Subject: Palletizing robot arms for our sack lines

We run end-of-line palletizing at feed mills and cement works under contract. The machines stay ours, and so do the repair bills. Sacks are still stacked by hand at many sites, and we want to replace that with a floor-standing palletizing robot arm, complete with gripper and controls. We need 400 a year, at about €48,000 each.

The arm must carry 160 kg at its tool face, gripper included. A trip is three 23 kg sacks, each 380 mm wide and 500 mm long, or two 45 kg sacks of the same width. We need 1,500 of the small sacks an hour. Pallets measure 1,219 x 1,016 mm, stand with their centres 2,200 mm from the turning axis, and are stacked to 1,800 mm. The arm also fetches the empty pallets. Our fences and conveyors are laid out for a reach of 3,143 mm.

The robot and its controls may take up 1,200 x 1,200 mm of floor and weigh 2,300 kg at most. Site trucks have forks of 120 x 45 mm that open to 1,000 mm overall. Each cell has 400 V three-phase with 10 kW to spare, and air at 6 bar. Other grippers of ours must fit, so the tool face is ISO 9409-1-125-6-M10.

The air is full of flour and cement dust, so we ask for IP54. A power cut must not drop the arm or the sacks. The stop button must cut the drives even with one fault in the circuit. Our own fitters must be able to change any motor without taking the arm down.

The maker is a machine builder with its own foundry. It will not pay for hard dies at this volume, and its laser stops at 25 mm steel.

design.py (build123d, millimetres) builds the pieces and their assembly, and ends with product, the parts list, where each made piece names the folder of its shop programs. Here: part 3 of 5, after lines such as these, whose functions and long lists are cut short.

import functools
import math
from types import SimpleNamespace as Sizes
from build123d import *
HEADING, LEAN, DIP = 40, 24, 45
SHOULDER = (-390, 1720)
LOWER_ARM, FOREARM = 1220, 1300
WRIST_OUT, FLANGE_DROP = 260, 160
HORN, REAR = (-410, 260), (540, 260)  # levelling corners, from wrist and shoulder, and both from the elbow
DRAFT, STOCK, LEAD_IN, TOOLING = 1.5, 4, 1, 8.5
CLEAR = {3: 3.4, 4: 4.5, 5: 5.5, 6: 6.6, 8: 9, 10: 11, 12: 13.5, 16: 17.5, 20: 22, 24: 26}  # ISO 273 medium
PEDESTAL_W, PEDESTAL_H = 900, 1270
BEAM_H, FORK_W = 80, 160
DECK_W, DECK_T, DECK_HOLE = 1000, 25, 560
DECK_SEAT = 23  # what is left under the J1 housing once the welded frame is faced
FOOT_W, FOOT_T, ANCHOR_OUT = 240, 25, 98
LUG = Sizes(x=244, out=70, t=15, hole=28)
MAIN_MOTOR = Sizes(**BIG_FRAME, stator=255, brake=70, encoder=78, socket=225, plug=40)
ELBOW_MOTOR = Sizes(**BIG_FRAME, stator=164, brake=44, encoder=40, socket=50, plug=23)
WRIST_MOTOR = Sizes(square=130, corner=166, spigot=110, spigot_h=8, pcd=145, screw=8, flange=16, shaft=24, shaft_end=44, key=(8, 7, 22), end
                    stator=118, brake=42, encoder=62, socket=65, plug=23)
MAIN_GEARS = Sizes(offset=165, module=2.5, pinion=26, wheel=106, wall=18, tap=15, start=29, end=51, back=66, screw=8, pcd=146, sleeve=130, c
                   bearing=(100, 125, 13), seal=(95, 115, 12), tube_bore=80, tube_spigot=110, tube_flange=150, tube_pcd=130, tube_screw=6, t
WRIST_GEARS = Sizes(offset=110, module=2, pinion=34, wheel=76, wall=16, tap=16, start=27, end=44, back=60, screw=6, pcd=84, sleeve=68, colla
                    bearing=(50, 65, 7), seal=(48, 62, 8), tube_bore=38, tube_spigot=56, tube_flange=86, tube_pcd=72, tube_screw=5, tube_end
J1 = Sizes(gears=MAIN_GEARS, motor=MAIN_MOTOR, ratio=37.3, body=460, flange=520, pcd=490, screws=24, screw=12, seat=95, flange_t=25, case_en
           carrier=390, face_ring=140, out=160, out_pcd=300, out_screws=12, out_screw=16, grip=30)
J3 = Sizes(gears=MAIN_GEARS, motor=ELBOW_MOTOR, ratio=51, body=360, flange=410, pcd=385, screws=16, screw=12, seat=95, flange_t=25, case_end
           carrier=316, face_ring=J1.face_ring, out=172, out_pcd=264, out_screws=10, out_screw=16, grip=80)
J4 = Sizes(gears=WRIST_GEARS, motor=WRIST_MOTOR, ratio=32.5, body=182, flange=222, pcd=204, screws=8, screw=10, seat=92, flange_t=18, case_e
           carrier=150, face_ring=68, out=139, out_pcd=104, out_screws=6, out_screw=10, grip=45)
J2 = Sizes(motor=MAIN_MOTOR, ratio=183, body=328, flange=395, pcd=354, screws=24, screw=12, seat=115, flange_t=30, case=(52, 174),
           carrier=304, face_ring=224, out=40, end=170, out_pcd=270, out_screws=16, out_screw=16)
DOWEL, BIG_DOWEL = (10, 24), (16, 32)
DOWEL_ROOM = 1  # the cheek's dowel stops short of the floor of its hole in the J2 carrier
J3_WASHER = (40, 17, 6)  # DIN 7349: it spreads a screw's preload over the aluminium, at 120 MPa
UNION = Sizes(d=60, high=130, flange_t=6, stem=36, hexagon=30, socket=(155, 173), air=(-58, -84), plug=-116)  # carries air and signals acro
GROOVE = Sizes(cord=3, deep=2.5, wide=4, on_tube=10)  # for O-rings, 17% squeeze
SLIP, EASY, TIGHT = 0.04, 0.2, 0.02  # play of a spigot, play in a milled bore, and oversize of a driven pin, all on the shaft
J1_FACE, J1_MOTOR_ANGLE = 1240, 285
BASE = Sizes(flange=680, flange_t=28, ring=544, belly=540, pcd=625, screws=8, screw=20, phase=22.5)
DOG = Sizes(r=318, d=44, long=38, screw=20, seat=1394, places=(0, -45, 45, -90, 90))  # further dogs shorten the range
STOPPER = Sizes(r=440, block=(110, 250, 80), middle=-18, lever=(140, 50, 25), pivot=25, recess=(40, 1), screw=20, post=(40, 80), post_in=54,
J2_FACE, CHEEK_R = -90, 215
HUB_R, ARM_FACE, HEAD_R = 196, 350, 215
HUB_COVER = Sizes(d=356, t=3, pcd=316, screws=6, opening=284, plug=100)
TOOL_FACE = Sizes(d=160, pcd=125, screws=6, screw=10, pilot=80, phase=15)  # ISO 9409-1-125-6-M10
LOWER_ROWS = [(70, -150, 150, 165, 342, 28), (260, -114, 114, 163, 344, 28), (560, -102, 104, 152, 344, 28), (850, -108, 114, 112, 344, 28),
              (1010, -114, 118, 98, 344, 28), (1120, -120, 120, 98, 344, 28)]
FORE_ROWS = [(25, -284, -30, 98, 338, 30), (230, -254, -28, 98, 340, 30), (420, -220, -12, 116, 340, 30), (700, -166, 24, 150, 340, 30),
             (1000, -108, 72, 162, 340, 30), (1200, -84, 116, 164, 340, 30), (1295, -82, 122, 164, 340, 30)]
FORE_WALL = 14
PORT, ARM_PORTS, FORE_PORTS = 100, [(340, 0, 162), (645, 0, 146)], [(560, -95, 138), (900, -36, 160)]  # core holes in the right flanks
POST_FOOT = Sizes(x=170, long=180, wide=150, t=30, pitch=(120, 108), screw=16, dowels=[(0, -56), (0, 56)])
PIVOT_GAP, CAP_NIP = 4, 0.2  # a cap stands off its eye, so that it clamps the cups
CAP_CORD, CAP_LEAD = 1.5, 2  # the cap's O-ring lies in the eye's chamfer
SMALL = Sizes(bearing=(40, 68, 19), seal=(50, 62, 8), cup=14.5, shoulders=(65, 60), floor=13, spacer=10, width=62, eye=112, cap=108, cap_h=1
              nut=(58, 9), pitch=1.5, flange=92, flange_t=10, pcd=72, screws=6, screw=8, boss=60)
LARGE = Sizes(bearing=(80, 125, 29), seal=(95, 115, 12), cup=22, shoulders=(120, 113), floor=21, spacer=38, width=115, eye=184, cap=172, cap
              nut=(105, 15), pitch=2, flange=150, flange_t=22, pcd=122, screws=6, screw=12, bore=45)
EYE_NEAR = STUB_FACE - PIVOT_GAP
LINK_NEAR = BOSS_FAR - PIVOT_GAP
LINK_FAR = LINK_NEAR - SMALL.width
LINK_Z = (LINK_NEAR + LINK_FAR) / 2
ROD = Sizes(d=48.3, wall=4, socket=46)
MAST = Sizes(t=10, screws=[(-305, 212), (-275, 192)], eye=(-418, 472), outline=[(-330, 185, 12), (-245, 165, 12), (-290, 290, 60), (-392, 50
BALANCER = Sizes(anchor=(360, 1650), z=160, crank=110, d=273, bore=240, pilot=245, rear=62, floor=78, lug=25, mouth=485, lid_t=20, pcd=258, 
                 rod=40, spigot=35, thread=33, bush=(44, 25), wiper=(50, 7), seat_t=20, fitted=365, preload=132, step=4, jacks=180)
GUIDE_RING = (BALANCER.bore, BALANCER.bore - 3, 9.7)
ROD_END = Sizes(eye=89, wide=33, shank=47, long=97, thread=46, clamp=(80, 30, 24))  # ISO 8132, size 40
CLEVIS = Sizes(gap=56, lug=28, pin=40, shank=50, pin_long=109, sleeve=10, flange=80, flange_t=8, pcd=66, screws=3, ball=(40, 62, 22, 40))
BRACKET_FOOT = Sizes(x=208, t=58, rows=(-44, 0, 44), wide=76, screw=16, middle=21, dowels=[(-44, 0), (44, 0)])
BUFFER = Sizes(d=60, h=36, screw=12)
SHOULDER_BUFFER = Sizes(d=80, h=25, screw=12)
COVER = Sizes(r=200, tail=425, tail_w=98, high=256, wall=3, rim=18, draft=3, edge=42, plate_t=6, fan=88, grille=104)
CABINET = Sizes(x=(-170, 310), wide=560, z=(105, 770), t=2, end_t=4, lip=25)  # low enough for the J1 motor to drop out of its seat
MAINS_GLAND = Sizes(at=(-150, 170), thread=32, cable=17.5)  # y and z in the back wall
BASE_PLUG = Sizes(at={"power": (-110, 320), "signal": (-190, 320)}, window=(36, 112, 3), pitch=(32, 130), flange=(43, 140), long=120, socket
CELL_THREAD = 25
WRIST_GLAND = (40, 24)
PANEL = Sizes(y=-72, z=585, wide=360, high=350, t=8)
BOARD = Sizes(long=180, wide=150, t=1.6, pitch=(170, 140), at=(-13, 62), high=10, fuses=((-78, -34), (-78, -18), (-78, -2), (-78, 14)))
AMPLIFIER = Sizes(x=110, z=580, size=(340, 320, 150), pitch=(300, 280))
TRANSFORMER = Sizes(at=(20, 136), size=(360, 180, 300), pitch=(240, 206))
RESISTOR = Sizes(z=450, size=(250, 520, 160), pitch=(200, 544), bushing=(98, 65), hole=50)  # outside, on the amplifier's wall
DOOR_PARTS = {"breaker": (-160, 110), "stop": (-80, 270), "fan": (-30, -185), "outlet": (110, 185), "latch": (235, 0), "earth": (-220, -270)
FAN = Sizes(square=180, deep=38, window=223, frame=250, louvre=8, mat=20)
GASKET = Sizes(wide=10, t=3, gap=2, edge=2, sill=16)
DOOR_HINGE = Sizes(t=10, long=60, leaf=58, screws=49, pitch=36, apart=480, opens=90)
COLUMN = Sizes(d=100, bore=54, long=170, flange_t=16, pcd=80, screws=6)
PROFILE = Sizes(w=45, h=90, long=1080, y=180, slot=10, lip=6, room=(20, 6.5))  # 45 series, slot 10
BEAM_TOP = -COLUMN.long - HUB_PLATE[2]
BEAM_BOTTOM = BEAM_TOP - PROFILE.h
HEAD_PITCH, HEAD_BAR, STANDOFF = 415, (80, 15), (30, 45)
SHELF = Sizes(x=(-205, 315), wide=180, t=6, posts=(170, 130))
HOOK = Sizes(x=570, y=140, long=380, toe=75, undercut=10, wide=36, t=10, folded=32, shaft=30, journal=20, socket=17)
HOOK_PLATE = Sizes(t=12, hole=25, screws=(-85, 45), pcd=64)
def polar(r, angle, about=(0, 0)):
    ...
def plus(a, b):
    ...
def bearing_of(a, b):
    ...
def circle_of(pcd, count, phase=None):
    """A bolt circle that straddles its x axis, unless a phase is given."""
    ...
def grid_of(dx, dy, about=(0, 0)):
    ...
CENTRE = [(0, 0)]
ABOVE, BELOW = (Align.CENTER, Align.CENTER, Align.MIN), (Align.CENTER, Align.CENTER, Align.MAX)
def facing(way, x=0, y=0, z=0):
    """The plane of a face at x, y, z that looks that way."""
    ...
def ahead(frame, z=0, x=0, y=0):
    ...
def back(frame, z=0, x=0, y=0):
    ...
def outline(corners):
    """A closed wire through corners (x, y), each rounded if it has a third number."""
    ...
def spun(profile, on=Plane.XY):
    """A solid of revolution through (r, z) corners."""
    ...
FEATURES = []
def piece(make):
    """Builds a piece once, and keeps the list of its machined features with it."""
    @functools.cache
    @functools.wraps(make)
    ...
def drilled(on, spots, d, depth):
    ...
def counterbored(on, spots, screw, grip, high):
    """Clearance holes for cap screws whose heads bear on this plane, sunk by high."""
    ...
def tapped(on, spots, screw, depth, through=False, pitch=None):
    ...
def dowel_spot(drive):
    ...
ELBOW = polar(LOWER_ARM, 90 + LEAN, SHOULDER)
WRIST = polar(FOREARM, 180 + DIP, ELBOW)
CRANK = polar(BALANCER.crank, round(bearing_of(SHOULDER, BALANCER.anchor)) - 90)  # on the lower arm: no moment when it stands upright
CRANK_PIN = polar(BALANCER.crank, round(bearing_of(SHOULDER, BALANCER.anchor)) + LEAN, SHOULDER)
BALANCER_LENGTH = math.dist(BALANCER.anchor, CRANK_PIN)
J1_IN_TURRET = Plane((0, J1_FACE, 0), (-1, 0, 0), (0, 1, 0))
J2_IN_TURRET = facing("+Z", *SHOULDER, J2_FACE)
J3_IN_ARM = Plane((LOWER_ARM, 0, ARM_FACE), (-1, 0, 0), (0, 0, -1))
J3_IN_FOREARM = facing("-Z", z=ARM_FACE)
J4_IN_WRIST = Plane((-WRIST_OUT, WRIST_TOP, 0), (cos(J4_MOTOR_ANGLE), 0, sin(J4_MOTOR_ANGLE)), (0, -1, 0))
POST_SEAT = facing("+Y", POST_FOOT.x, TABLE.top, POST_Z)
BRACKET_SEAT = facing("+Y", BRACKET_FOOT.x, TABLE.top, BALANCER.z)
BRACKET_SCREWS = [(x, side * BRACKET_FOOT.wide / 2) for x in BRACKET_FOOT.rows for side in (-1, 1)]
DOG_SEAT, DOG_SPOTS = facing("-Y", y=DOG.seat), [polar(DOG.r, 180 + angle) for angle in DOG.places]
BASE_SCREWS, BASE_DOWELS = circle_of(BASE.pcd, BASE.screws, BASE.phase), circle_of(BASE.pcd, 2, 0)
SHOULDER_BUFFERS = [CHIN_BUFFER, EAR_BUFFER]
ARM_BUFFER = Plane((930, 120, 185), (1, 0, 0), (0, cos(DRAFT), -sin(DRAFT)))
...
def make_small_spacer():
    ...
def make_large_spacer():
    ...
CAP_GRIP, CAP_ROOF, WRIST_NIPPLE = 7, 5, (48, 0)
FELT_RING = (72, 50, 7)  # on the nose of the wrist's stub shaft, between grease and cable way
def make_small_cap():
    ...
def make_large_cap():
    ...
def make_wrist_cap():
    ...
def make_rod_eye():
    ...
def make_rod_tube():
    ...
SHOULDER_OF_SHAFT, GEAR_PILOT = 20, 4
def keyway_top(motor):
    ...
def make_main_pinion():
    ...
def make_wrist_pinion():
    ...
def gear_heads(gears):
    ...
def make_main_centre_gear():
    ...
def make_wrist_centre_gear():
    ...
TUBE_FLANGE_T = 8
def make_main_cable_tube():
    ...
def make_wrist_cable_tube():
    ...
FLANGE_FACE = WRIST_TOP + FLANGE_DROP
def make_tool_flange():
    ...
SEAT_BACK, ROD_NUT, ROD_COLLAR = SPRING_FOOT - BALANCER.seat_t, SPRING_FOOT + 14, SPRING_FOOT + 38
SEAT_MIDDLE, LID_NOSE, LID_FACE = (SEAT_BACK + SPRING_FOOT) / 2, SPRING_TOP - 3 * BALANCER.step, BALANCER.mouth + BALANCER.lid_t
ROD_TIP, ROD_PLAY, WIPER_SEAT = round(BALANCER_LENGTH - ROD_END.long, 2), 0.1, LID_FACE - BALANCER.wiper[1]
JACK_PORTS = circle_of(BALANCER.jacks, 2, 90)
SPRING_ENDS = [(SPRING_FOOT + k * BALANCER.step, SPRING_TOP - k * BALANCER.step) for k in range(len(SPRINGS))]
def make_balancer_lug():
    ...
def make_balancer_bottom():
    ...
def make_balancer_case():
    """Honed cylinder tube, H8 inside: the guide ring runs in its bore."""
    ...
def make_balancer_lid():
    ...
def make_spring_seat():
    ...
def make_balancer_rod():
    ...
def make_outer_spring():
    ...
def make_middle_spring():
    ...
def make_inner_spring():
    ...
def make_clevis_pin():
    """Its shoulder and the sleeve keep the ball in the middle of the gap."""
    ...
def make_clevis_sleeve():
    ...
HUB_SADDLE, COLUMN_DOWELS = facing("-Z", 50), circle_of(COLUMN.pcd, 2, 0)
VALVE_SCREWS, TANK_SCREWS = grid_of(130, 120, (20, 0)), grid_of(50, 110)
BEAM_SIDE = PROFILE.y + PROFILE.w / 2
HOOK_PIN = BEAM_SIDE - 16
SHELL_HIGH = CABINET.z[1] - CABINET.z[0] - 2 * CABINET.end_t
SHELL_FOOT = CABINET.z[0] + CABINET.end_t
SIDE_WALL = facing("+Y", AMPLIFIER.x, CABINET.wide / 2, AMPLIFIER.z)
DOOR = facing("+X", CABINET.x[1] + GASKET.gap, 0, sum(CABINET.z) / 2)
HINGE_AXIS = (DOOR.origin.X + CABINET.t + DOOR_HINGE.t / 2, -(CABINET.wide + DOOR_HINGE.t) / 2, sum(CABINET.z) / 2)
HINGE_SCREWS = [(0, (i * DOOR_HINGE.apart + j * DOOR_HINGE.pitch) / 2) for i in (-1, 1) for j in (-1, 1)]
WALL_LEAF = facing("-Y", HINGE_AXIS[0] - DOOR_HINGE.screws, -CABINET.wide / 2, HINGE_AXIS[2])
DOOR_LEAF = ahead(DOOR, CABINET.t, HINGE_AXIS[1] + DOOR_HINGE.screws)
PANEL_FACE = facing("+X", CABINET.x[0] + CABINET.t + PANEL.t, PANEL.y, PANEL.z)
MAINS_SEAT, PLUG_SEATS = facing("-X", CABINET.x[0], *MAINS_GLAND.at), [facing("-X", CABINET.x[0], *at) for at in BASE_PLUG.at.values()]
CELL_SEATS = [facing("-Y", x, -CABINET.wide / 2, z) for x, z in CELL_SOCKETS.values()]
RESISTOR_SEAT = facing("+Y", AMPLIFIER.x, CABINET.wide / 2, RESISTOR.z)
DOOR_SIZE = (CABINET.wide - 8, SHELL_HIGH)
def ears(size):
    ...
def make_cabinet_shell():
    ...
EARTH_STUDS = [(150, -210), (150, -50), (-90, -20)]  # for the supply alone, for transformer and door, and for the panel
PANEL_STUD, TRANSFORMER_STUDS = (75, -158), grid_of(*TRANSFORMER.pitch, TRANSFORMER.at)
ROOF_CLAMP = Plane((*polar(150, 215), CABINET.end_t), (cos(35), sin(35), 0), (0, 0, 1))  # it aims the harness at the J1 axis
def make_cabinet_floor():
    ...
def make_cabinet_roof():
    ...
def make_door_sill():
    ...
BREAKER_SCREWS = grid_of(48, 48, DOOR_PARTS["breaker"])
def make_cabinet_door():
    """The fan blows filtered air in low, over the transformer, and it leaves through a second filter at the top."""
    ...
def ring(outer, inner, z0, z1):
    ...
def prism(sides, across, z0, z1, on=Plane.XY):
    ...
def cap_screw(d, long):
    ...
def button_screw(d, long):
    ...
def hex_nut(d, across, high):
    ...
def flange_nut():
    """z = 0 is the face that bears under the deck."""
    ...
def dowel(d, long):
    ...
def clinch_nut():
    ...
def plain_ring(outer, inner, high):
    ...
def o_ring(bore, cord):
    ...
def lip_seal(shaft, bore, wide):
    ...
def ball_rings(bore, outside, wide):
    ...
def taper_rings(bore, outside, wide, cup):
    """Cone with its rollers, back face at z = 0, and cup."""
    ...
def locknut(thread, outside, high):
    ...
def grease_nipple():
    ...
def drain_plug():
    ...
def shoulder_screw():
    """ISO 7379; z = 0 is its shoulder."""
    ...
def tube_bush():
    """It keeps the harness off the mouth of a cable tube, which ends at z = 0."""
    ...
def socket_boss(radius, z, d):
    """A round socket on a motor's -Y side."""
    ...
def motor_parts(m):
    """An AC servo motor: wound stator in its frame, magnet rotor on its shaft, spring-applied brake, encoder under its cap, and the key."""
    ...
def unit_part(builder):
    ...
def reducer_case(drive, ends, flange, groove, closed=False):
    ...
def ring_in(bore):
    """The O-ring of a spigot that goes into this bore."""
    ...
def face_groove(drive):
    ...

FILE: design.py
def hollow_reducer(drive):
    """Case with its pin ring, output carrier on the main bearings, and the input sleeve that takes the centre gear."""
    g, nose = drive.gears, drive.out - 30
    case, track = reducer_case(drive, (g.back, drive.case_end), (drive.seat, drive.seat + drive.flange_t), drive.seat - 10)
    with BuildPart() as carrier:
        add(ring(drive.carrier - EASY, g.bearing[0] + 4, g.back, drive.out))
        add([track, face_groove(drive), ring(g.sleeve + 0.06, 0, g.back, nose + 0.05)], mode=Mode.SUBTRACT)
        tapped(facing("+Z", z=drive.out), circle_of(drive.out_pcd, drive.out_screws), drive.out_screw, drive.out_screw + 12)
        drilled(facing("+Z", z=drive.out), dowel_spot(drive), DOWEL[0], DOWEL[1] / 2)
    output = unit_part(carrier)
    with BuildPart() as sleeve:
        add([ring(g.sleeve - SLIP, g.bearing[0] + 4, g.end - 3.5, nose), ring(g.collar, g.sleeve - 2, g.end, g.end + 12)])
        tapped(facing("-Z", z=g.end), circle_of(g.pcd, 6), g.screw, 12, through=True)
    return Sizes(case=case, output=output, input=unit_part(sleeve), o_ring=ring_in(drive.body))


def shoulder_reducer():
    motor = J2.motor
    case, track = reducer_case(J2, J2.case, (J2.seat - J2.flange_t, J2.seat), J2.seat + 10, closed=True)
    with BuildPart() as carrier:
        add(ring(J2.carrier - EASY, 30.1, J2.out, J2.end))
        add([track, face_groove(J2), ring(58, 0, J2.out, 78)], mode=Mode.SUBTRACT)
        tapped(facing("-Z", z=J2.out), circle_of(J2.out_pcd, J2.out_screws), J2.out_screw, 28)
        drilled(facing("-Z", z=J2.out), dowel_spot(J2), DOWEL[0], DOWEL[1] / 2)
        drilled(facing("-Z", z=J2.out), GREASE["J2"], 12, J2.end - J2.out)
    output = unit_part(carrier)
    with BuildPart() as gear:
        add([ring(54, 0, SHOULDER_OF_SHAFT, 75), ring(30, 0, 75, J2.end)])
        add([ring(motor.shaft, 0, 0, motor.shaft_end + 1), ring(CLEAR[8], 0, 0, 60), ring(16, 0, motor.shaft_end + 5, J2.end)], mode=Mode.SUBTRACT)
        Box(keyway_top(motor), motor.key[0], motor.shaft_end + 1, align=(Align.MIN, Align.CENTER, Align.MIN), mode=Mode.SUBTRACT)
    return Sizes(case=case, output=output, input=unit_part(gear), o_ring=ring_in(J2.body))


@functools.cache
def ball_joint():
    """Spherical plain bearing ISO 12240-1 W 40, PTFE lined: ball with its extended ring, outer ring, and the rod end that holds the same ball."""
    (bore, outside, wide, long), e = CLEVIS.ball, ROD_END
    with BuildPart() as ball:
        Sphere(26.5)
        add(ring(outside, 0, -14, 14), mode=Mode.INTERSECT)
        add(ring(bore + 6, 0, -long / 2, long / 2))
        Cylinder(bore / 2, long, mode=Mode.SUBTRACT)
    with BuildPart() as outer:
        Cylinder(outside / 2 + TIGHT, wide)
        Sphere(26.55, mode=Mode.SUBTRACT)
    with BuildPart() as end:
        Cylinder(e.eye / 2, e.wide)
        add(spun([(0, 34), (e.wide / 2, 34), (e.shank / 2, 50), (e.shank / 2, e.long), (0, e.long)], facing("-X")))
        with Locations((2 - e.long, 0)):
            Box(e.clamp[2], *e.clamp[:2], align=(Align.MIN, Align.CENTER, Align.CENTER))
        add(facing("-X") * ring(BALANCER.thread, 0, e.long - e.thread, e.long), mode=Mode.SUBTRACT)
        Sphere(26.55, mode=Mode.SUBTRACT)
        Cylinder(bore / 2 + 4, long, mode=Mode.SUBTRACT)
    return ball.part, outer.part, end.part


@functools.cache
def rubber_buffer(d, h, screw):
    return Part() + spun([(0, -15), (screw / 2, -15), (screw / 2, 0), (d / 2, 0), (d / 2 - 4, h, 10), (0, h)])


@functools.cache
def conduit_clamp(upper):
    """One half of a pipe clamp; the conduit runs along X."""
    c = CONDUIT_CLAMP
    with BuildPart() as half:
        with Locations((0, 0, upper * c.high / 2)):
            Box(c.long, c.wide, c.high / 2, align=ABOVE)
        fillet(half.edges().filter_by(Axis.Z), 5)
        with Locations(facing("+X", z=c.high / 2)):
            Cylinder(c.bore / 2, c.long, mode=Mode.SUBTRACT)
        counterbored(facing("+Z", z=c.grip), clamp_screws(c), c.screw, c.grip, c.high - c.grip)
    return half.part


@functools.cache
def grommet(hole, bore, wall):
    """A split cable grommet that grips its bundle, in a wall from z = 0 to -wall."""
    r = hole / 2
    return Part() + spun([(bore / 2, -wall - 1), (r + 2, -wall - 1), (r + 2, -wall), (r, -wall), (r, 0), (r + 5, 0), (r + 5, 4), (bore / 2 + 3, 14), (bore / 2, 14)])


@functools.cache
def hub_plug():
    r, wall = HUB_COVER.plug / 2, HUB_COVER.t
    return Part() + spun([(0, 0), (r - 3, 0), (r - 3, -wall - 3), (r, -wall - 3), (r + 1, -wall), (r, -wall), (r, 0), (r + 5, 0), (r + 4, 3), (0, 4)])


@functools.cache
def mains_gland():
    """Its cap nut closes an insert on the cable's jacket."""
    g = MAINS_GLAND
    return Part() + ring(g.thread, 0, -11, 0) + prism(6, 36, 0, 6) + ring(g.thread, 0, 6, 32) + prism(6, 36, 12, 26) - ring(g.cable, 0, -11, 32)


HOOD_LOCKS = circle_of(BASE_PLUG.ears, 2, 0)


@functools.cache
def base_connector():
    """Bulkhead socket and side-entry hood of a heavy-duty connector; z = 0 is the outside of the wall, and the cables leave toward -Y."""
    p, top = BASE_PLUG, BASE_PLUG.socket + BASE_PLUG.hood
    with BuildPart() as socket:
        Box(*p.flange, 4, align=ABOVE)
        Box(p.flange[0], p.long, p.socket, align=ABOVE)
        Box(p.ears + 14, 22, p.socket, align=ABOVE)
        Box(p.window[0] - 2, p.window[1] - 2, 8, align=BELOW)
        drilled(facing("+Z", z=4), grid_of(*p.pitch), CLEAR[4], 4)
        drilled(facing("+Z", z=p.socket), HOOD_LOCKS, 6, 14)
    with BuildPart() as hood:
        add(Pos(0, 0, p.socket) * unit_box((p.flange[0], p.long, p.hood), 8))
        add(prism(6, 38, p.long / 2, p.long / 2 + 24, facing("-Y", z=top - 34)))
        with Locations((0, 0, p.socket)):
            Box(p.ears + 14, 22, p.ear_t, align=ABOVE)
        drilled(facing("-Z", z=p.socket), HOOD_LOCKS, CLEAR[6], p.ear_t)
    return socket.part, hood.part


@functools.cache
def cell_socket():
    """A round bulkhead socket; z = 0 is the outside of the wall."""
    return Part() + ring(CELL_THREAD, 0, -14, 0) + prism(6, 30, 0, 5) + ring(23, 18, 5, 24)


@functools.cache
def rotary_union():
    """Its housing stands on the wrist tube's flange, and its stem reaches down the tube into the tool flange."""
    u, g, foot = UNION, WRIST_GEARS, -TUBE_FLANGE_T
    with BuildPart() as stem:
        add([ring(u.stem, 0, 20 - u.high, u.socket[0] - 2), ring(u.stem + 8, 0, foot - 24, foot - 12), prism(6, u.hexagon, u.socket[0] - 2, u.socket[1] + 2)])
    with BuildPart() as housing:
        add([ring(g.tube_flange, 0, foot - u.flange_t, foot), spun([(0, -u.high), (u.d / 2, -u.high, 4), (u.d / 2, foot), (0, foot)]), socket_boss(u.d / 2, u.plug, 20)])
        add([ring(u.stem + 0.06, 0, 19 - u.high, foot), ring(u.stem + 8.06, 0, foot - 24.03, foot - 11.97)], mode=Mode.SUBTRACT)
        drilled(facing("+Z", z=foot), circle_of(g.tube_pcd, 4), CLEAR[g.tube_screw], u.flange_t)
    return housing.part, stem.part


@functools.cache
def port_plug():
    r = PORT / 2 + 0.3
    return Part() + spun([(0, 0), (r, 0, 2), (r, 14), (r - 4, 14), (r - 4, 4), (0, 4)])


@functools.cache
def tie_saddle(screwed=True):
    """A screwed or stuck saddle whose bar takes a cable tie; the bundle runs along X."""
    with BuildPart() as saddle:
        with Locations((12, 0, 0)):
            Box(44, 18, 12, align=ABOVE)
        with Locations((22, 0, 3)):
            Box(12, 18, 5, align=ABOVE, mode=Mode.SUBTRACT)
        if screwed:
            counterbored(facing("+Z", z=4), CENTRE, 6, 4, 8)
    return saddle.part


def unit_box(size, edge=4):
    with BuildPart() as box:
        Box(*size, align=ABOVE)
        chamfer(box.edges().group_by(Axis.Z)[-1], edge)
    return box.part


@functools.cache
def eared_unit(size):
    with BuildPart() as unit:
        add(unit_box(size))
        Box(min(size[0], 30), size[1] + 30, 5, align=ABOVE)
        drilled(facing("+Z", z=5), ears(size), CLEAR[5], 5)
    return unit.part


@piece
def amplifier():
    with BuildPart() as unit:
        add(unit_box(AMPLIFIER.size))
        with Locations((0, 0, 14)), GridLocations(20, 1, 13, 1):
            Box(12, AMPLIFIER.size[1], 40, align=ABOVE, mode=Mode.SUBTRACT)
        tapped(facing("-Z"), grid_of(*AMPLIFIER.pitch), 6, 14)
    return unit.part


@piece
def transformer():
    long, wide, high = TRANSFORMER.size
    with BuildPart() as unit:
        Box(long - 60, wide + 46, 7, align=ABOVE)
        Box(long, 80, high, align=ABOVE)
        with BuildSketch(Plane.XY.offset(45)), GridLocations(long / 3, 1, 3, 1):
            RectangleRounded(long / 3 - 6, wide - 20, 30)
        extrude(amount=high - 100)
        with Locations((0, -50, high - 44)):
            Box(long - 40, 60, 40, align=ABOVE)
        drilled(facing("+Z", z=7), grid_of(*TRANSFORMER.pitch), CLEAR[8], 7)
    return unit.part


@piece
def breaker():
    """z = 0 is the inside of the door."""
    with BuildPart() as unit:
        Box(76, 110, 80, align=BELOW)
        Cylinder(21, 12, align=ABOVE)
        Box(12, 40, 34, align=ABOVE)
        tapped(facing("+Z"), grid_of(48, 48), 5, 12)
    return unit.part


def louvre(side, high):
    """A square of slats that shed water toward -Y, on the outside of a wall."""
    with BuildPart() as frame:
        add(unit_box((side, side, high), 3))
        slat = Solid.extrude(facing("+X", 12 - side / 2) * Face(outline([(-4, high), (4, 2), (4, high)])), (side - 24, 0, 0))
        with GridLocations(1, 13, 1, (side - 20) // 13):
            add(slat, mode=Mode.SUBTRACT)
    return frame.part


def catches(window, wall):
    """Four barbs that snap in behind a wall from z = 0 to -wall."""
    barb = Solid.extrude(Plane.XZ.offset(-5) * Face(outline([(window / 2 - 2, -wall), (window / 2 + 0.6, -wall), (window / 2 - 2, -wall - 8)])), (0, -10, 0))
    return [Rot(0, 0, 90 * k) * barb for k in range(4)]


@functools.cache
def door_filter(with_fan):
    """Louvre and filter mat, and the fan behind them; z = 0 is the outside of the door."""
    guard = -FAN.mat - FAN.deep
    with BuildPart() as unit:
        Box(FAN.window - 2, FAN.window - 2, FAN.mat, align=BELOW)
        add([louvre(FAN.frame, FAN.louvre), *catches(FAN.window, CABINET.t)])
        if with_fan:
            Box(FAN.square, FAN.square, -guard, align=BELOW)
            add(ring(FAN.square - 6, 60, guard, -FAN.mat), mode=Mode.SUBTRACT)
            with Locations((0, 0, guard + FAN.deep / 2)), PolarLocations(58, 7):
                Box(61, 32, 2, rotation=(40, 0, 0))
            with Locations((0, 0, guard + 1)), PolarLocations(58, 4):
                Box(61, 2, 2)
            add([ring(d + 2, d - 2, guard, guard + 2) for d in range(76, FAN.square - 14, 16)])
    return unit.part


@functools.cache
def elbow_fan():
    """z = 0 is the outside of the cover."""
    return Part() + louvre(COVER.grille, 8) + ring(COVER.fan - 0.4, 0, -32, 0) + catches(COVER.fan, COVER.wall)


@functools.cache
def braking_resistor():
    """Steel grids in a slotted case; z = 0 is the outside of the wall, which its sealed terminals pass."""
    (wide, high, deep), r = RESISTOR.size, RESISTOR
    with BuildPart() as unit:
        add([unit_box(r.size), Pos(*r.bushing) * ring(r.hole - 1, 0, -12, 0)])
        Box(r.pitch[0] + 24, r.pitch[1] + 20, 3, align=ABOVE)
        with Locations((0, 0, deep)), GridLocations(wide / 2 - 10, 28, 2, 17):
            Box(wide / 2 - 30, 8, 8, mode=Mode.SUBTRACT)
        drilled(facing("+Z", z=3), grid_of(*r.pitch), CLEAR[6], 3)
    return unit.part


@functools.cache
def door_hinge():
    """A corner hinge about Z: the wall's leaf along -X with pin and stop, and the door's along +Y."""
    h, knuckle = DOOR_HINGE, DOOR_HINGE.t - 0.4
    with BuildPart() as fixed:
        extrude(Face(outline([(-h.leaf, h.t / 2), (-h.leaf, -h.t / 2), (-20, -h.t / 2), (-14, -h.t - 1), (16, -h.t - 1), (16, -h.t / 2), (-6, -h.t / 2), (-6, h.t / 2)])), h.long / 2, both=True)
        Cylinder(2.5, h.long)
        with Locations((0, 0, -h.long / 3), (0, 0, h.long / 3)):
            Cylinder(knuckle / 2, h.long / 3)
            Box(7, knuckle, h.long / 3, align=(Align.MAX, Align.CENTER, Align.CENTER))
        drilled(facing("-Y", -h.screws, -h.t / 2), clamp_screws(h), CLEAR[5], h.t)
    with BuildPart() as moving:
        with Locations((0, 6)):
            Box(h.t, h.leaf - 6, h.long, align=(Align.CENTER, Align.MIN, Align.CENTER))
        Cylinder(knuckle / 2, h.long / 3 - 0.1)
        Box(knuckle, 7, h.long / 3 - 0.1, align=(Align.CENTER, Align.MIN, Align.CENTER))
        Cylinder(2.53, h.long, mode=Mode.SUBTRACT)
        drilled(facing("+X", h.t / 2, h.screws), clamp_screws(h), CLEAR[5], h.t)
    return fixed.part, moving.part


LATCH = Sizes(deep=18, cam_t=4, reach=30, square=8)


def door_latch():
    """Housing, spindle and cranked cam of a quarter-turn latch; z = 0 is the inside of the door."""
    FEATURES.clear()
    tip, lip = -LATCH.deep - LATCH.cam_t, -CABINET.t - GASKET.gap
    housing = Part() + ring(28, 16.06, CABINET.t, CABINET.t + 5) + ring(22, 12.06, 0.05 - LATCH.deep, CABINET.t)
    with BuildPart() as spindle:
        add([ring(16, 0, CABINET.t, CABINET.t + 5), ring(12, 0, -LATCH.deep, CABINET.t), prism(4, LATCH.square, tip + 0.3, -LATCH.deep)])
        add(prism(6, 8, CABINET.t, CABINET.t + 5), mode=Mode.SUBTRACT)
        tapped(facing("-Z", z=tip + 0.3), CENTRE, 5, 9)
    turning = unit_part(spindle)
    with BuildPart() as cam:
        extrude(Plane.XZ * Face(outline([(-9, tip), (20, tip), (24, lip - LATCH.cam_t), (LATCH.reach, lip - LATCH.cam_t), (LATCH.reach, lip), (21, lip), (17, -LATCH.deep), (-9, -LATCH.deep)])), 9, both=True)
        for side in (-1, 1):  # ramps, which draw the door onto its gasket
            extrude(Plane.YZ * Face(outline([(3 * side, lip), (9 * side, lip), (9 * side, lip - 2)])), LATCH.reach, dir=(1, 0, 0), mode=Mode.SUBTRACT)
        add(prism(4, LATCH.square + 0.05, tip, -LATCH.deep), mode=Mode.SUBTRACT)
    return housing, turning, cam.part


@functools.cache
def stop_button():
    return Part() + spun([(0, -45), (10, -45), (10, -14), (11, -14), (11, 0), (15, 0), (15, 8), (10, 8), (10, 16), (20, 16), (20, 28, 8), (0, 30)])


@piece
def valve_island():
    with BuildPart() as unit:
        add(unit_box((200, 150, 60)))
        with Locations((24, 0, 0)), GridLocations(28, 1, 5, 1):
            add(unit_box((24, 130, 118)))
        with Locations((-74, 0, 0)):
            add(unit_box((46, 140, 130)))
        tapped(facing("-Z"), VALVE_SCREWS, 6, 12)
    return unit.part


@piece
def regulator():
    with BuildPart() as unit:
        add(unit_box((94, 136, 96), 8))
        Cylinder(24, 130, align=ABOVE)
        with Locations(facing("-Y", 0, -60, 50)):
            Cylinder(25, 26, align=ABOVE)
        tapped(facing("-Z"), TANK_SCREWS, 6, 12)
    return unit.part


EJECTOR_RING = 30


@piece
def ejector():
    with BuildPart() as unit:
        Box(36, 156, 6, align=ABOVE)
        add(unit_box((46, 116, 50)))
        with Locations((0, -28, 0)):
            Cylinder(18, 110, align=ABOVE)
        drilled(facing("-Z"), CENTRE, 24, 30)
        add(ring(EJECTOR_RING + 2 * GROOVE.wide, EJECTOR_RING, 0, GROOVE.deep), mode=Mode.SUBTRACT)
        drilled(facing("+Z", z=6), EJECTOR_SCREWS, CLEAR[6], 6)
    return unit.part


HOOK_SWING, VANE_STOP = 270 - HOOK.folded, Sizes(r=20, d=10, lever=10, screw=6, depth=8)
LEVER_ROOM = math.degrees(math.asin((VANE_STOP.d + VANE_STOP.lever) / 2 / VANE_STOP.r))
VANE_SEATS = [polar(VANE_STOP.r, side * angle) for side in (-1, 1) for angle in (-LEVER_ROOM, HOOK_SWING + LEVER_ROOM)]  # two for each sense of turning


@functools.cache
def vane_actuator():
    """Case and shaft of a rotary vane actuator; z = 0 is its mounting face, the shaft points to -z, and the lever on its tail swings between two stops."""
    with BuildPart() as case:
        add(spun([(8.5, 0), (44, 0), (44, 70, 8), (8.5, 70), (8.5, 60.05), (20.05, 60.05), (20.05, 9.95), (8.5, 9.95)]))
        drilled(facing("+Z", z=70), circle_of(HOOK_PLATE.pcd, 4), CLEAR[6], 70)
        drilled(facing("+Z", z=70), VANE_SEATS, VANE_STOP.screw, VANE_STOP.depth + 1)
    with BuildPart() as shaft:
        add([ring(HOOK.socket - SLIP, 0, -HOOK_PLATE.t - 30, 81), ring(40, 0, 10, 60)])
        with Locations((0, 0, 71)):
            Box(VANE_STOP.r + 4, VANE_STOP.lever, 10, align=(Align.MIN, Align.CENTER, Align.MIN))
        with Locations(facing("+X", z=HOOK_PIN - BEAM_SIDE - HOOK_PLATE.t)):
            Cylinder(2.5, 20, mode=Mode.SUBTRACT)
    return case.part, shaft.part


@functools.cache
def vane_stop():
    return Part() + ring(VANE_STOP.d, 0, 0, 11) + ring(VANE_STOP.screw, 0, -VANE_STOP.depth, 0) - prism(6, 5, 7, 11)


@functools.cache
def board_spacer():
    return Part() + prism(6, 5.5, 0, BOARD.high) + ring(3, 0, -6, 0) - ring(3, 0, 3, BOARD.high)


# ================================================================ where everything stands
FLIP = Rot(180, 0, 0)
SIDE = Rot(0, 0, HEADING) * Rot(90, 0, 0)
LOWER = SIDE * Pos(*SHOULDER) * Rot(0, 0, 90 + LEAN)
FORE = SIDE * Pos(*ELBOW) * Rot(0, 0, 180 + DIP)
TRIANGLE, HAND = SIDE * Pos(*ELBOW), SIDE * Pos(*WRIST)
LINK = SIDE * Pos(*plus(SHOULDER, REAR)) * Rot(0, 0, 90 + LEAN)
UPPER_ROD = TRIANGLE * Pos(*HORN) * Rot(0, 0, 180 + DIP)
TOOL = Pos((HAND * Pos(-WRIST_OUT, -FLANGE_DROP)).position)
CASE = SIDE * Pos(*BALANCER.anchor, BALANCER.z) * Rot(0, 0, bearing_of(BALANCER.anchor, CRANK_PIN))
SPRING = CASE * facing("+X").location

J1_AT, J1_OUT = Pos(0, 0, J1_FACE) * Rot(0, 0, J1_MOTOR_ANGLE), SIDE * J1_IN_TURRET.location
J2_AT, J2_OUT = SIDE * J2_IN_TURRET.location, LOWER * Pos(0, 0, J2_FACE)
J3_AT, J3_OUT = LOWER * J3_IN_ARM.location, FORE * J3_IN_FOREARM.location
J4_AT, J4_OUT = HAND * J4_IN_WRIST.location, TOOL * Pos(0, 0, FLANGE_FACE) * FLIP * Rot(0, 0, -TOOL_FACE.phase)
MAIN_DRIVES = [J1_AT, J3_AT]
M1, M2, M3, M4 = J1_AT * Pos(J1.gears.offset, 0), J2_AT * Rot(0, 0, 90), J3_AT * Pos(J3.gears.offset, 0) * Rot(0, 0, 90), J4_AT * Pos(J4.gears.offset, 0)
R1, R3, R4 = (at * Pos(d.gears.offset, 0) * Rot(0, 0, 180 / d.gears.pinion) for at, d in ((J1_AT, J1), (J3_AT, J3), (J4_AT, J4)))  # half a tooth round, to mesh

# The small pivots: post, triangle's rear corner, its front corner, horn.
PINS = [SIDE * Pos(*plus(SHOULDER, REAR), LINK_FAR), *(on * Pos(*corner, LINK_NEAR) * FLIP for on, corner in ((TRIANGLE, REAR), (TRIANGLE, HORN), (HAND, HORN)))]
EYES = [LINK * Pos(0, 0, LINK_FAR), LINK * Pos(LOWER_ARM, 0, LINK_NEAR) * FLIP, UPPER_ROD * Pos(0, 0, LINK_NEAR) * FLIP, UPPER_ROD * Pos(FOREARM, 0, LINK_NEAR) * FLIP * Rot(0, 0, 180)]
STUBS = [FORE * ahead(seat, PIVOT_GAP).location for seat in STUB_SEATS]
HUBS = [on * Pos(0, 0, EYE_NEAR) * FLIP for on in (TRIANGLE, HAND)]
CLEVISES = [LOWER * Pos(*CRANK, CLEVIS_FACE), SIDE * Pos(*BALANCER.anchor, CLEVIS_FACE)]
ROOF = Pos(0, 0, CABINET.z[1] - CABINET.end_t)
CLAMPS = [SIDE * TURRET_CLAMP.location, *(LOWER * clamp.location for clamp in ARM_CLAMPS), ROOF * ROOF_CLAMP.location]
SADDLES = [FORE * Pos(x, y, FORE_ROWS[-1][4] - FORE_WALL) * FLIP for x, y, _ in FORE_PORTS] + [SIDE * TUB_SADDLE.location, TOOL * Pos(0, 0, BEAM_TOP) * HUB_SADDLE.location]
ELBOW_PLATE = LOWER * Pos(LOWER_ARM, 0, ARM_FACE)
ELBOW_FAN = SIDE * Pos(*ELBOW, ARM_FACE + COVER.plate_t + COVER.high)
STOPPER_AT = Rot(0, 0, HEADING) * Pos(STOPPER.r, 0, PEDESTAL_H - DECK_SEAT + DECK_T + STOPPER.block[2])
DOG_AT = SIDE * DOG_SEAT.location * Pos(*DOG_SPOTS[0])

SIDES = [Rot(0, 0, 90 * k) for k in range(4)]
LYING = Rot(90, 0, 0)
HEADS = [TOOL * Pos(k * HEAD_PITCH, 0, BEAM_BOTTOM - HEAD_BAR[1]) for k in (-1, 1, 0)]
HOODS = [head * Pos(0, 0, -STANDOFF[1]) for head in HEADS]
SHELF_TOP = TOOL * Pos(0, 0, -COLUMN.long + STANDOFF[1] + SHELF.t)
HOOK_AXES = [TOOL * Pos(side * HOOK.x, 0, BEAM_TOP - PROFILE.h / 2) for side in (-1, 1)]
HOOK_PLATES = [axis * Plane((0, end * BEAM_SIDE, 0), (side, 0, 0), (0, end, 0)).location for end in (-1, 1) for axis, side in zip(HOOK_AXES, (-1, 1))]
HOOKS = [axis * Pos(0, y, 0) * Rot(0, 0, turn) * LYING * Rot(0, 0, HOOK.folded) * Pos(0, 0, -HOOK.t / 2) for axis, turn in zip(HOOK_AXES, (0, 180)) for y in (-HOOK.y, HOOK.y)]
VANE_STOPS = [HOOK_PLATES[2 + k // 2] * Pos(*seat, HOOK_PLATE.t + 70) for k, seat in enumerate(VANE_SEATS)]
BASE_PLUGS, CELL_PLUGS, ON_WALL = [seat.location for seat in PLUG_SEATS], [seat.location for seat in CELL_SEATS], RESISTOR_SEAT.location
ON_DOOR, ON_PANEL, ON_FLOOR = DOOR.location, PANEL_FACE.location, Pos(0, 0, SHELL_FOOT)
AMPLIFIER_AT = back(SIDE_WALL, -CABINET.t).location
HINGES, LEAVES = [Pos(*HINGE_AXIS) * Pos(0, 0, side * DOOR_HINGE.apart / 2) for side in (-1, 1)], [WALL_LEAF.location, DOOR_LEAF.location]
LATCH_AT = ON_DOOR * Pos(*DOOR_PARTS["latch"])
STUCK_SADDLES = [ON_DOOR * Pos(x, y) * Rot(0, 0, turn) * FLIP for x, y, turn in ((-190, -110, 90), (-228, 90, 90), (-222, 290, 0))]
STUCK_SADDLES += [facing("+Y", x, CABINET.t - CABINET.wide / 2, z).location * Rot(0, 0, turn) for x, z, turn in ((60, 680, 0), (150, 390, 0), (20, 440, -90))]
# Earth studs: the sheet's face, its thickness, and the room that the ring terminals take.
EARTHS = [*((ON_FLOOR * Pos(*at), CABINET.end_t, rings) for at, rings in zip(EARTH_STUDS, (1.5, 3, 1.5))), (ON_PANEL * Pos(*PANEL_STUD), PANEL.t, 1.5),
          (ON_DOOR * Pos(*DOOR_PARTS["earth"]) * FLIP, CABINET.t, 1.5)]
GREASE_PORTS = [[on * Pos(*port, z) * FLIP for port in GREASE[name]] for on, name, z in ((J1_AT, "J1", -STOCK), (J2_AT, "J2", 0), (J3_AT, "J3", 0), (J4_AT, "J4", 0))]
SMALL_CAPS, LARGE_CAPS = ([frame * Pos(0, 0, pivot.width + CAP_NIP) for frame in frames] for frames, pivot in ((EYES, SMALL), (HUBS, LARGE)))


def row(frames, spots=CENTRE, z=0, turn=Location()):
    """Places at these spots and this height in each frame."""
    return [frame * Pos(*spot, z) * turn for frame in (frames if isinstance(frames, list) else [frames]) for spot in spots]


def pairs(frames, pivot):
    """Two tapered roller bearings back to back."""
    return [frame * place for frame in frames for place in (Pos(0, 0, cone_back(pivot)), Pos(0, 0, nut_face(pivot)) * FLIP)]


@functools.cache
def door_gasket():
    """z = 0 is the inside of the door; the cabinet's lips and sills squeeze it by a third."""
    edges = [outline(rounded(*(side - 2 * inset for side in DOOR_SIZE), 16 - inset)) for inset in (GASKET.edge, GASKET.edge + GASKET.wide)]
    return Part() + Solid.extrude(Face(edges[0], edges[1:]), (0, 0, -GASKET.t))


@piece
def slot_nut():
    """z = 0 is the face that bears under the lips."""
    with BuildPart() as nut:
        extrude(facing("+X") * Face(outline([(-9.5, 0), (-9.5, -1.8), (-5, -6), (5, -6), (9.5, -1.8), (9.5, 0), (4.8, 0), (4.8, 4), (-4.8, 4), (-4.8, 0)])), 10, both=True)
        tapped(facing("+Z", z=4), CENTRE, 8, 10, through=True)
    return nut.part


if __name__ == "__main__":
    main_motor, elbow_motor, wrist_motor = (motor_parts(m) for m in (MAIN_MOTOR, ELBOW_MOTOR, WRIST_MOTOR))
    reducer1, reducer2, reducer3, reducer4 = hollow_reducer(J1), shoulder_reducer(), hollow_reducer(J3), hollow_reducer(J4)

    main_rings, wrist_rings = ball_rings(*MAIN_GEARS.bearing), ball_rings(*WRIST_GEARS.bearing)
    small_rings, large_rings = taper_rings(*SMALL.bearing, SMALL.cup), taper_rings(*LARGE.bearing, LARGE.cup)
    ball, ball_seat, rod_end = ball_joint()
    latch_housing, latch_spindle, latch_cam = door_latch()
    union_housing, union_stem = rotary_union()
    base_socket, base_hood = base_connector()
    frame_z, rail_z = PEDESTAL_H - DECK_SEAT - BEAM_H / 2, FOOT_T + BEAM_H / 2

    assembly = Compound(children=[
        *[side * Pos(LEG_PITCH / 2, LEG_PITCH / 2) * make_foot() for side in SIDES],  # Foot
        *[side * Pos(-LEG_PITCH / 2, -LEG_PITCH / 2, FOOT_T + LEG_LONG / 2) * make_leg() for side in SIDES],  # Leg
        *[side * Pos(LEG_PITCH / 2, 0, rail_z) * LYING * make_rail() for side in SIDES],  # Rail
        *[side * Pos(LEG_PITCH / 2, 0, frame_z) * LYING * make_rail() for side in SIDES[1::2]],  # Rail
        *[Pos(x, 0, rail_z) * LYING * make_bearer() for x, _ in CABINET_SCREWS[:2]],  # Bearer
        *[side * Pos((SPAN + FORK_W) / 2, 0, frame_z) * LYING * make_fork_pocket() for side in SIDES[::2]],  # Fork pocket
        *[side * Pos(-SPAN / 2, y + LUG.t / 2, FOOT_T + BEAM_H) * LYING * make_gusset() for side in SIDES[::2] for y in (-LEG_PITCH / 2, LEG_PITCH / 2)],  # Gusset
        *[side * Pos(PEDESTAL_W / 2, y + LUG.t / 2, frame_z) * LYING * make_lifting_lug() for side in SIDES[1::2] for y in (-LUG.x, LUG.x)],  # Lifting lug
        Pos(0, 0, PEDESTAL_H - DECK_SEAT) * make_deck(),  # Deck-1
        STOPPER_AT * make_stop_block(),  # Stop block-1
        *[p * dowel(*STOPPER.post) for p in row(STOPPER_AT, STOP_POSTS, -STOPPER.post_in)],  # Stop post
        STOPPER_AT * make_stop_lever(),  # Stop lever-1
        STOPPER_AT * shoulder_screw(),  # Lever screw-1
        DOG_AT * make_stop_dog(),  # Stop dog-1
        DOG_AT * Pos(0, 0, DOG.long) * cap_screw(DOG.screw, 60),  # Dog screw-1

        J1_AT * make_j1_housing(),  # J1 housing-1
        *[p * cap_screw(BASE.screw, 80) for p in row(Location(), BASE_SCREWS, PEDESTAL_H + BASE.flange_t)],  # Base screw
        *[p * flange_nut() for p in row(Location(), BASE_SCREWS, PEDESTAL_H - DECK_SEAT, FLIP)],  # Base nut
        *[p * dowel(*BIG_DOWEL) for p in row(Location(), BASE_DOWELS, PEDESTAL_H - BIG_DOWEL[1] / 2)],  # Base dowel
        SIDE * make_turret(),  # Turret-1
        SIDE * make_post(),  # Post-1
        *[p * cap_screw(16, 55) for p in row(SIDE * POST_SEAT.location, grid_of(*POST_FOOT.pitch), POST_FOOT.t)],  # Post screw
        *[p * dowel(*DOWEL) for p in row(SIDE * POST_SEAT.location, POST_FOOT.dowels, -DOWEL[1] / 2)],  # Post dowel
        LOWER * make_lower_arm(),  # Lower arm-1
        FORE * make_forearm(),  # Forearm-1
        TRIANGLE * make_triangle(),  # Triangle-1
        TRIANGLE * Pos(0, 0, MAST_PAD.origin.Z) * make_hose_mast(),  # Hose mast-1
        *[p * cap_screw(10, 30) for p in row(TRIANGLE, MAST.screws, MAST_PAD.origin.Z + MAST.t)],  # Mast screw
        LINK * make_rear_link(),  # Rear link-1
        *[p * make_rod_eye() for p in EYES[2:]],  # Rod eye
        UPPER_ROD * Pos(ROD.socket, 0, LINK_Z) * Rot(0, 90, 0) * make_rod_tube(),  # Rod tube-1
        HAND * make_wrist_housing(),  # Wrist housing-1
        J4_OUT * make_tool_flange(),  # Tool flange-1

        *[p * main_motor.stator for p in (M1, M2)],  # Main motor stator
        *[p * main_motor.rotor for p in (R1, M2)],  # Main motor rotor
        *[p * main_motor.brake for p in (M1, M2)],  # Main motor brake
        *[p * main_motor.encoder for p in (M1, M2)],  # Main motor encoder
        M3 * elbow_motor.stator,  # Elbow motor stator-1
        R3 * elbow_motor.rotor,  # Elbow motor rotor-1
        M3 * elbow_motor.brake,  # Elbow motor brake-1
        M3 * elbow_motor.encoder,  # Elbow motor encoder-1
        M4 * wrist_motor.stator,  # Wrist motor stator-1
        R4 * wrist_motor.rotor,  # Wrist motor rotor-1
        M4 * wrist_motor.brake,  # Wrist motor brake-1
        M4 * wrist_motor.encoder,  # Wrist motor encoder-1
        *[p * main_motor.key for p in (R1, R3, M2)],  # Main key
        R4 * wrist_motor.key,  # Wrist key-1
        *[p * o_ring(*main_motor.o_ring) for p in row([M1, M3, M2], z=4.3)],  # Main motor O-ring
        M4 * Pos(0, 0, 4.3) * o_ring(*wrist_motor.o_ring),  # Wrist motor O-ring-1
        *[p * cap_screw(12, 30) for p in row([M1, M3, M2], circle_of(MAIN_MOTOR.pcd, 4), -MAIN_MOTOR.flange, FLIP)],  # Main motor screw
        *[p * cap_screw(8, 30) for p in row(M4, circle_of(WRIST_MOTOR.pcd, 4), -WRIST_MOTOR.flange, FLIP)],  # Wrist motor screw
        *[p * make_main_pinion() for p in (R1, R3)],  # Main pinion
        R4 * make_wrist_pinion(),  # Wrist pinion-1
        *[p * Pos(0, 0, m.shaft_end + 1) * plain_ring(45, 8.4, 4) for p, m in ((R1, MAIN_MOTOR), (R3, ELBOW_MOTOR), (R4, WRIST_MOTOR))],  # Shaft washer
        *[p * Pos(0, 0, m.shaft_end + 5) * cap_screw(8, 20) for p, m in ((R1, MAIN_MOTOR), (R3, ELBOW_MOTOR), (R4, WRIST_MOTOR), (M2, MAIN_MOTOR))],  # Shaft screw

        *[p * make_main_centre_gear() for p in MAIN_DRIVES],  # Main centre gear
        J4_AT * make_wrist_centre_gear(),  # Wrist centre gear-1
        *[p * cap_screw(8, 25) for p in row(MAIN_DRIVES, circle_of(MAIN_GEARS.pcd, 6), gear_heads(MAIN_GEARS), FLIP)],  # Main gear screw
        *[p * cap_screw(6, 20) for p in row(J4_AT, circle_of(WRIST_GEARS.pcd, 6), gear_heads(WRIST_GEARS), FLIP)],  # Wrist gear screw
        *[p * main_rings[0] for p in row(MAIN_DRIVES, z=MAIN_GEARS.start)],  # Main gear bearing inner ring
        *[p * main_rings[1] for p in row(MAIN_DRIVES, z=MAIN_GEARS.start)],  # Main gear bearing outer ring
        J4_AT * Pos(0, 0, WRIST_GEARS.start) * wrist_rings[0],  # Wrist gear bearing inner ring-1
        J4_AT * Pos(0, 0, WRIST_GEARS.start) * wrist_rings[1],  # Wrist gear bearing outer ring-1
        *[p * make_main_cable_tube() for p in MAIN_DRIVES],  # Main cable tube
        J4_AT * make_wrist_cable_tube(),  # Wrist cable tube-1
        *[p * o_ring(*ring_in(MAIN_GEARS.tube_spigot)) for p in row(MAIN_DRIVES, z=GROOVE.on_tube)],  # Main tube O-ring
        J4_AT * Pos(0, 0, GROOVE.on_tube) * o_ring(*ring_in(WRIST_GEARS.tube_spigot)),  # Wrist tube O-ring-1
        *[p * cap_screw(6, 16) for p in row(MAIN_DRIVES, circle_of(MAIN_GEARS.tube_pcd, 4), -TUBE_FLANGE_T, FLIP)],  # Main tube screw
        *[p * end * tube_bush() for p in MAIN_DRIVES for end in (Pos(0, 0, -TUBE_FLANGE_T) * FLIP, Pos(0, 0, MAIN_GEARS.tube_end))],  # Tube bush
        J4_AT * union_housing,  # Union housing-1
        J4_OUT * union_stem,  # Union stem-1
        *[p * cap_screw(5, 22) for p in row(J4_AT, circle_of(WRIST_GEARS.tube_pcd, 4), -TUBE_FLANGE_T - UNION.flange_t, FLIP)],  # Wrist tube screw
        *[p * Pos(0, 0, d.out + MAIN_GEARS.seal[2]) * FLIP * lip_seal(*MAIN_GEARS.seal) for p, d in ((J1_OUT, J1), (J3_OUT, J3))],  # Main tube seal
        J4_OUT * Pos(0, 0, J4.out + WRIST_GEARS.seal[2]) * FLIP * lip_seal(*WRIST_GEARS.seal),  # Wrist tube seal-1

        J1_AT * reducer1.case,  # J1 reducer case-1
        J1_OUT * reducer1.output,  # J1 reducer carrier-1
        J1_AT * reducer1.input,  # J1 reducer input-1
        J2_OUT * reducer2.case,  # J2 reducer case-1
        J2_AT * reducer2.output,  # J2 reducer carrier-1
        M2 * reducer2.input,  # J2 reducer input-1
        J3_AT * reducer3.case,  # J3 reducer case-1
        J3_OUT * reducer3.output,  # J3 reducer carrier-1
        J3_AT * reducer3.input,  # J3 reducer input-1
        J4_AT * reducer4.case,  # J4 reducer case-1
        J4_OUT * reducer4.output,  # J4 reducer carrier-1
        J4_AT * reducer4.input,  # J4 reducer input-1
        J1_AT * Pos(0, 0, J1.seat - 10) * o_ring(*reducer1.o_ring),  # J1 case O-ring-1
        J2_OUT * Pos(0, 0, J2.seat + 10) * o_ring(*reducer2.o_ring),  # J2 case O-ring-1
        J3_AT * Pos(0, 0, J3.seat - 10) * o_ring(*reducer3.o_ring),  # J3 case O-ring-1
        J4_AT * Pos(0, 0, J4.seat - 10) * o_ring(*reducer4.o_ring),  # J4 case O-ring-1
        *[p * Pos(0, 0, d.out - GROOVE.deep / 2) * o_ring(d.face_ring, GROOVE.cord) for p, d in ((J1_OUT, J1), (J3_OUT, J3))],  # Main carrier O-ring
        J2_AT * Pos(0, 0, J2.out + GROOVE.deep / 2) * o_ring(J2.face_ring, GROOVE.cord),  # J2 carrier O-ring-1
        J4_OUT * Pos(0, 0, J4.out - GROOVE.deep / 2) * o_ring(J4.face_ring, GROOVE.cord),  # Wrist carrier O-ring-1
        *[p * cap_screw(12, 45) for p in row(J1_AT, circle_of(J1.pcd, J1.screws), J1.seat + J1.flange_t)],  # J1 case screw
        *[p * cap_screw(12, 50) for p in row(J2_OUT, circle_of(J2.pcd, J2.screws), J2.seat - J2.flange_t, FLIP)],  # J2 case screw
        *[p * cap_screw(12, 45) for p in row(J3_AT, circle_of(J3.pcd, J3.screws), J3.seat + J3.flange_t)],  # J3 case screw
        *[p * cap_screw(10, 35) for p in row(J4_AT, circle_of(J4.pcd, J4.screws), J4.seat + J4.flange_t)],  # J4 case screw
        *[p * cap_screw(16, 55) for p in row(J1_OUT, circle_of(J1.out_pcd, J1.out_screws), J1.out + J1.grip)],  # J1 carrier screw
        *[p * cap_screw(16, 65) for p in row(J2_AT, circle_of(J2.out_pcd, J2.out_screws), 0, FLIP)],  # J2 carrier screw
        *[p * plain_ring(*J3_WASHER) for p in row(J3_OUT, circle_of(J3.out_pcd, J3.out_screws), J3.out + J3.grip)],  # J3 carrier washer
        *[p * cap_screw(16, 110) for p in row(J3_OUT, circle_of(J3.out_pcd, J3.out_screws), J3.out + J3.grip + J3_WASHER[2])],  # J3 carrier screw
        *[p * cap_screw(10, 65) for p in row(J4_OUT, circle_of(J4.out_pcd, J4.out_screws), J4.out + J4.grip)],  # J4 carrier screw
        *[p * Pos(*dowel_spot(d)[0], d.out - DOWEL[1] / 2) * dowel(*DOWEL) for p, d in ((J1_OUT, J1), (J2_AT * Pos(0, 0, -DOWEL_ROOM), J2), (J3_OUT, J3), (J4_OUT, J4))],  # Dowel
        J4_OUT * Rot(0, 0, TOOL_FACE.phase) * Pos(*TOOL_DOWEL[0], FLANGE_FACE - DOWEL[1] / 2) * dowel(*DOWEL),  # Dowel-5
        *[fill * grease_nipple() for _, fill in GREASE_PORTS],  # Grease nipple
        *[drain * drain_plug() for drain, _ in GREASE_PORTS],  # Drain plug

        *[p * make_pivot_pin() for p in PINS],  # Pivot pin
        *[p * cap_screw(8, 25) for p in row(PINS, circle_of(SMALL.pcd, SMALL.screws), PIN_ROOT - SMALL.flange_t, FLIP)],  # Pin screw
        *[p * small_rings[0] for p in pairs(EYES, SMALL)],  # Small pivot bearing inner ring
        *[p * small_rings[1] for p in pairs(EYES, SMALL)],  # Small pivot bearing outer ring
        *[p * make_small_spacer() for p in row(EYES, z=SMALL.floor + SMALL.cup)],  # Small spacer
        *[p * lip_seal(*SMALL.seal) for p in row(EYES, z=SMALL.seal[2], turn=FLIP)],  # Small pivot seal
        *[p * locknut(SMALL.bearing[0], *SMALL.nut) for p in row(PINS, z=nut_face(SMALL))],  # Small locknut
        SMALL_CAPS[0] * make_small_cap(),  # Post cap-1
        *[p * make_small_cap() for p in SMALL_CAPS[1:]],  # Small cap
        *[p * cap_screw(6, 18) for p in row(SMALL_CAPS, circle_of(SMALL.cap_pcd, SMALL.cap_screws), CAP_GRIP)],  # Small cap screw
        *[p * o_ring(SMALL.bearing[1], CAP_CORD) for p in row(SMALL_CAPS, z=-0.4 * CAP_CORD)],  # Small cap O-ring
        *[p * grease_nipple() for p in row(SMALL_CAPS, z=SMALL.cap_h)],  # Small cap nipple
        *[p * make_stub_shaft() for p in STUBS],  # Stub shaft
        *[p * cap_screw(12, 30) for p in row(STUBS, circle_of(LARGE.pcd, LARGE.screws), STUB_HEADS)],  # Stub screw
        *[p * large_rings[0] for p in pairs(HUBS, LARGE)],  # Large pivot bearing inner ring
        *[p * large_rings[1] for p in pairs(HUBS, LARGE)],  # Large pivot bearing outer ring
        *[p * make_large_spacer() for p in row(HUBS, z=LARGE.floor + LARGE.cup)],  # Large spacer
        *[p * lip_seal(*LARGE.seal) for p in row(HUBS, z=LARGE.seal[2], turn=FLIP)],  # Large pivot seal
        *[p * locknut(LARGE.bearing[0], *LARGE.nut) for p in row(STUBS, z=nut_face(LARGE))],  # Large locknut
        LARGE_CAPS[0] * make_large_cap(),  # Large cap-1
        LARGE_CAPS[1] * make_wrist_cap(),  # Wrist cap-1
        *[p * cap_screw(6, 18) for p in row(LARGE_CAPS, circle_of(LARGE.cap_pcd, LARGE.cap_screws), CAP_GRIP)],  # Large cap screw
        *[p * o_ring(LARGE.bearing[1], CAP_CORD) for p in row(LARGE_CAPS, z=-0.4 * CAP_CORD)],  # Large cap O-ring
        *[p * Pos(*at, LARGE.cap_h) * grease_nipple() for p, at in zip(LARGE_CAPS, (*CENTRE, WRIST_NIPPLE))],  # Large cap nipple
        LARGE_CAPS[1] * Pos(0, 0, LARGE.cap_h - CAP_ROOF) * FLIP * plain_ring(*FELT_RING),  # Felt ring-1

        SIDE * make_balancer_bracket(),  # Balancer bracket-1
        *[p * cap_screw(16, 80) for p in row(SIDE * BRACKET_SEAT.location, BRACKET_SCREWS, BRACKET_FOOT.t)],  # Bracket screw
        *[p * dowel(*BIG_DOWEL) for p in row(SIDE * BRACKET_SEAT.location, BRACKET_FOOT.dowels, -BIG_DOWEL[1] / 2)],  # Bracket dowel
        CASE * Pos(0, 0, CLEVIS.ball[2] / 2 - BALANCER.lug) * Rot(0, 0, -90) * make_balancer_lug(),  # Balancer lug-1
        SPRING * make_balancer_bottom(),  # Balancer bottom-1
        SPRING * make_balancer_case(),  # Balancer case-1
        SPRING * make_balancer_lid(),  # Balancer lid-1
        *[p * cap_screw(8, 35) for p in row(SPRING, circle_of(BALANCER.pcd, BALANCER.screws), LID_FACE)],  # Lid screw
        *[p * drain_plug() for p in row(SPRING, JACK_PORTS, BALANCER.rear, FLIP)],  # Jack plug
        SPRING * Pos(0, 0, LID_NOSE + 2) * plain_ring(BALANCER.bush[0] + 0.05, BALANCER.rod, BALANCER.bush[1]),  # Balancer bush-1
        SPRING * Pos(0, 0, WIPER_SEAT) * lip_seal(BALANCER.rod, *BALANCER.wiper),  # Rod wiper-1
        SPRING * make_balancer_rod(),  # Balancer rod-1
        SPRING * make_spring_seat(),  # Spring seat-1
        SPRING * Pos(0, 0, ROD_NUT) * FLIP * hex_nut(BALANCER.thread, 50, 29),  # Seat nut-1
        SPRING * Pos(0, 0, SEAT_MIDDLE - GUIDE_RING[2] / 2) * plain_ring(GUIDE_RING[0] - 0.1, *GUIDE_RING[1:]),  # Guide ring-1
        SPRING * Pos(0, 0, SPRING_ENDS[0][0]) * make_outer_spring(),  # Outer spring-1
        SPRING * Pos(0, 0, SPRING_ENDS[1][0]) * make_middle_spring(),  # Middle spring-1
        SPRING * Pos(0, 0, SPRING_ENDS[2][0]) * make_inner_spring(),  # Inner spring-1
        CASE * Pos(BALANCER_LENGTH, 0) * rod_end,  # Rod end-1
        CASE * Pos(BALANCER_LENGTH, 0) * ball,  # Rod end ball-1
        CASE * ball_seat,  # Anchor bearing outer ring-1
        CASE * ball,  # Anchor bearing inner ring-1
        *[p * FLIP * make_clevis_pin() for p in CLEVISES],  # Clevis pin
        *[p * make_clevis_sleeve() for p in row(CLEVISES, z=-PIN_SHOULDER - CLEVIS.ball[3] - CLEVIS.sleeve)],  # Clevis sleeve
        *[p * cap_screw(6, 20) for p in row(CLEVISES, circle_of(CLEVIS.pcd, CLEVIS.screws), CLEVIS.flange_t)],  # Clevis screw
        *[SIDE * seat.location * rubber_buffer(**vars(SHOULDER_BUFFER)) for seat in SHOULDER_BUFFERS],  # Shoulder buffer
        LOWER * ARM_BUFFER.location * rubber_buffer(**vars(BUFFER)),  # Buffer-1

        LOWER * Pos(0, 0, ARM_FACE) * make_hub_cover(),  # Hub cover-1
        LOWER * Pos(0, 0, ARM_FACE + HUB_COVER.t) * hub_plug(),  # Hub plug-1
        *[p * button_screw(6, 12) for p in row(LOWER, circle_of(HUB_COVER.pcd, HUB_COVER.screws, 0), ARM_FACE + HUB_COVER.t)],  # Hub cover screw
        ELBOW_PLATE * make_elbow_plate(),  # Elbow plate-1
        *[p * button_screw(6, 16) for p in row(ELBOW_PLATE, PLATE_SCREWS, COVER.plate_t)],  # Elbow plate screw
        ELBOW_PLATE * Pos(0, 0, COVER.plate_t) * make_elbow_cover(),  # Elbow cover-1
        ELBOW_FAN * elbow_fan(),  # Elbow fan-1
        *[p * button_screw(5, 10) for p in row(ELBOW_PLATE, cover_screws(), COVER.plate_t + COVER.wall + 2)],  # Elbow cover screw
        *[p * plain_ring(15, 5.3, 2) for p in row(ELBOW_PLATE, cover_screws(), COVER.plate_t + COVER.wall)],  # Elbow cover washer
        *[p * conduit_clamp(False) for p in CLAMPS],  # Clamp foot
        *[p * conduit_clamp(True) for p in CLAMPS],  # Clamp top
        *[p * cap_screw(6, 70) for p in row(CLAMPS, clamp_screws(CONDUIT_CLAMP), CONDUIT_CLAMP.grip)],  # Clamp screw
        *[on * Pos(*port) * port_plug() for on, ports in ((LOWER, ARM_PORTS), (FORE, FORE_PORTS)) for port in ports],  # Port plug
        *[p * plain_ring(TOOLING + 0.4, 0, 10) for p in row(LOWER, ARM_TOOLING, LOWER_ROWS[0][4], FLIP) + row(FORE, FORE_TOOLING, FORE_ROWS[-1][4], FLIP)],  # Hole plug
        *[p * tie_saddle() for p in SADDLES],  # Tie saddle
        *[p * cap_screw(6, 16) for p in row(SADDLES, z=4)],  # Saddle screw
        LARGE_CAPS[1] * Pos(0, 0, LARGE.cap_h) * grommet(*WRIST_GLAND, 5),  # Wrist grommet-1

        make_cabinet_shell(),  # Cabinet shell-1
        Pos(0, 0, CABINET.z[0]) * make_cabinet_floor(),  # Cabinet floor-1
        ROOF * make_cabinet_roof(),  # Cabinet roof-1
        *[ON_DOOR * Pos(0, side * (SHELL_HIGH - GASKET.sill) / 2, -GASKET.gap - CABINET.end_t) * make_door_sill() for side in (-1, 1)],  # Door sill
        *[p * cap_screw(8, 12) for p in row(ON_FLOOR, CABINET_SCREWS)],  # Cabinet screw
        ON_DOOR * make_cabinet_door(),  # Cabinet door-1
        ON_DOOR * door_gasket(),  # Door gasket-1
        *[p * button_screw(5, 12) for p in row(ON_DOOR, BREAKER_SCREWS, CABINET.t)],  # Door screw
        *[p * door_hinge()[0] for p in HINGES],  # Hinge wall leaf
        *[p * door_hinge()[1] for p in HINGES],  # Hinge door leaf
        *[p * button_screw(5, 16) for p in row(LEAVES, HINGE_SCREWS, DOOR_HINGE.t)],  # Hinge screw
        *[p * clinch_nut() for p in row(LEAVES, HINGE_SCREWS, -CABINET.t, FLIP)],  # Hinge nut
        LATCH_AT * latch_housing,  # Latch housing-1
        LATCH_AT * latch_spindle,  # Latch spindle-1
        LATCH_AT * FLIP * hex_nut(22, 27, 5),  # Latch nut-1
        LATCH_AT * latch_cam,  # Latch cam-1
        LATCH_AT * Pos(0, 0, -LATCH.deep - LATCH.cam_t) * FLIP * plain_ring(15, 5.3, 2),  # Latch washer-1
        LATCH_AT * Pos(0, 0, -LATCH.deep - LATCH.cam_t - 2) * FLIP * button_screw(5, 10),  # Latch screw-1
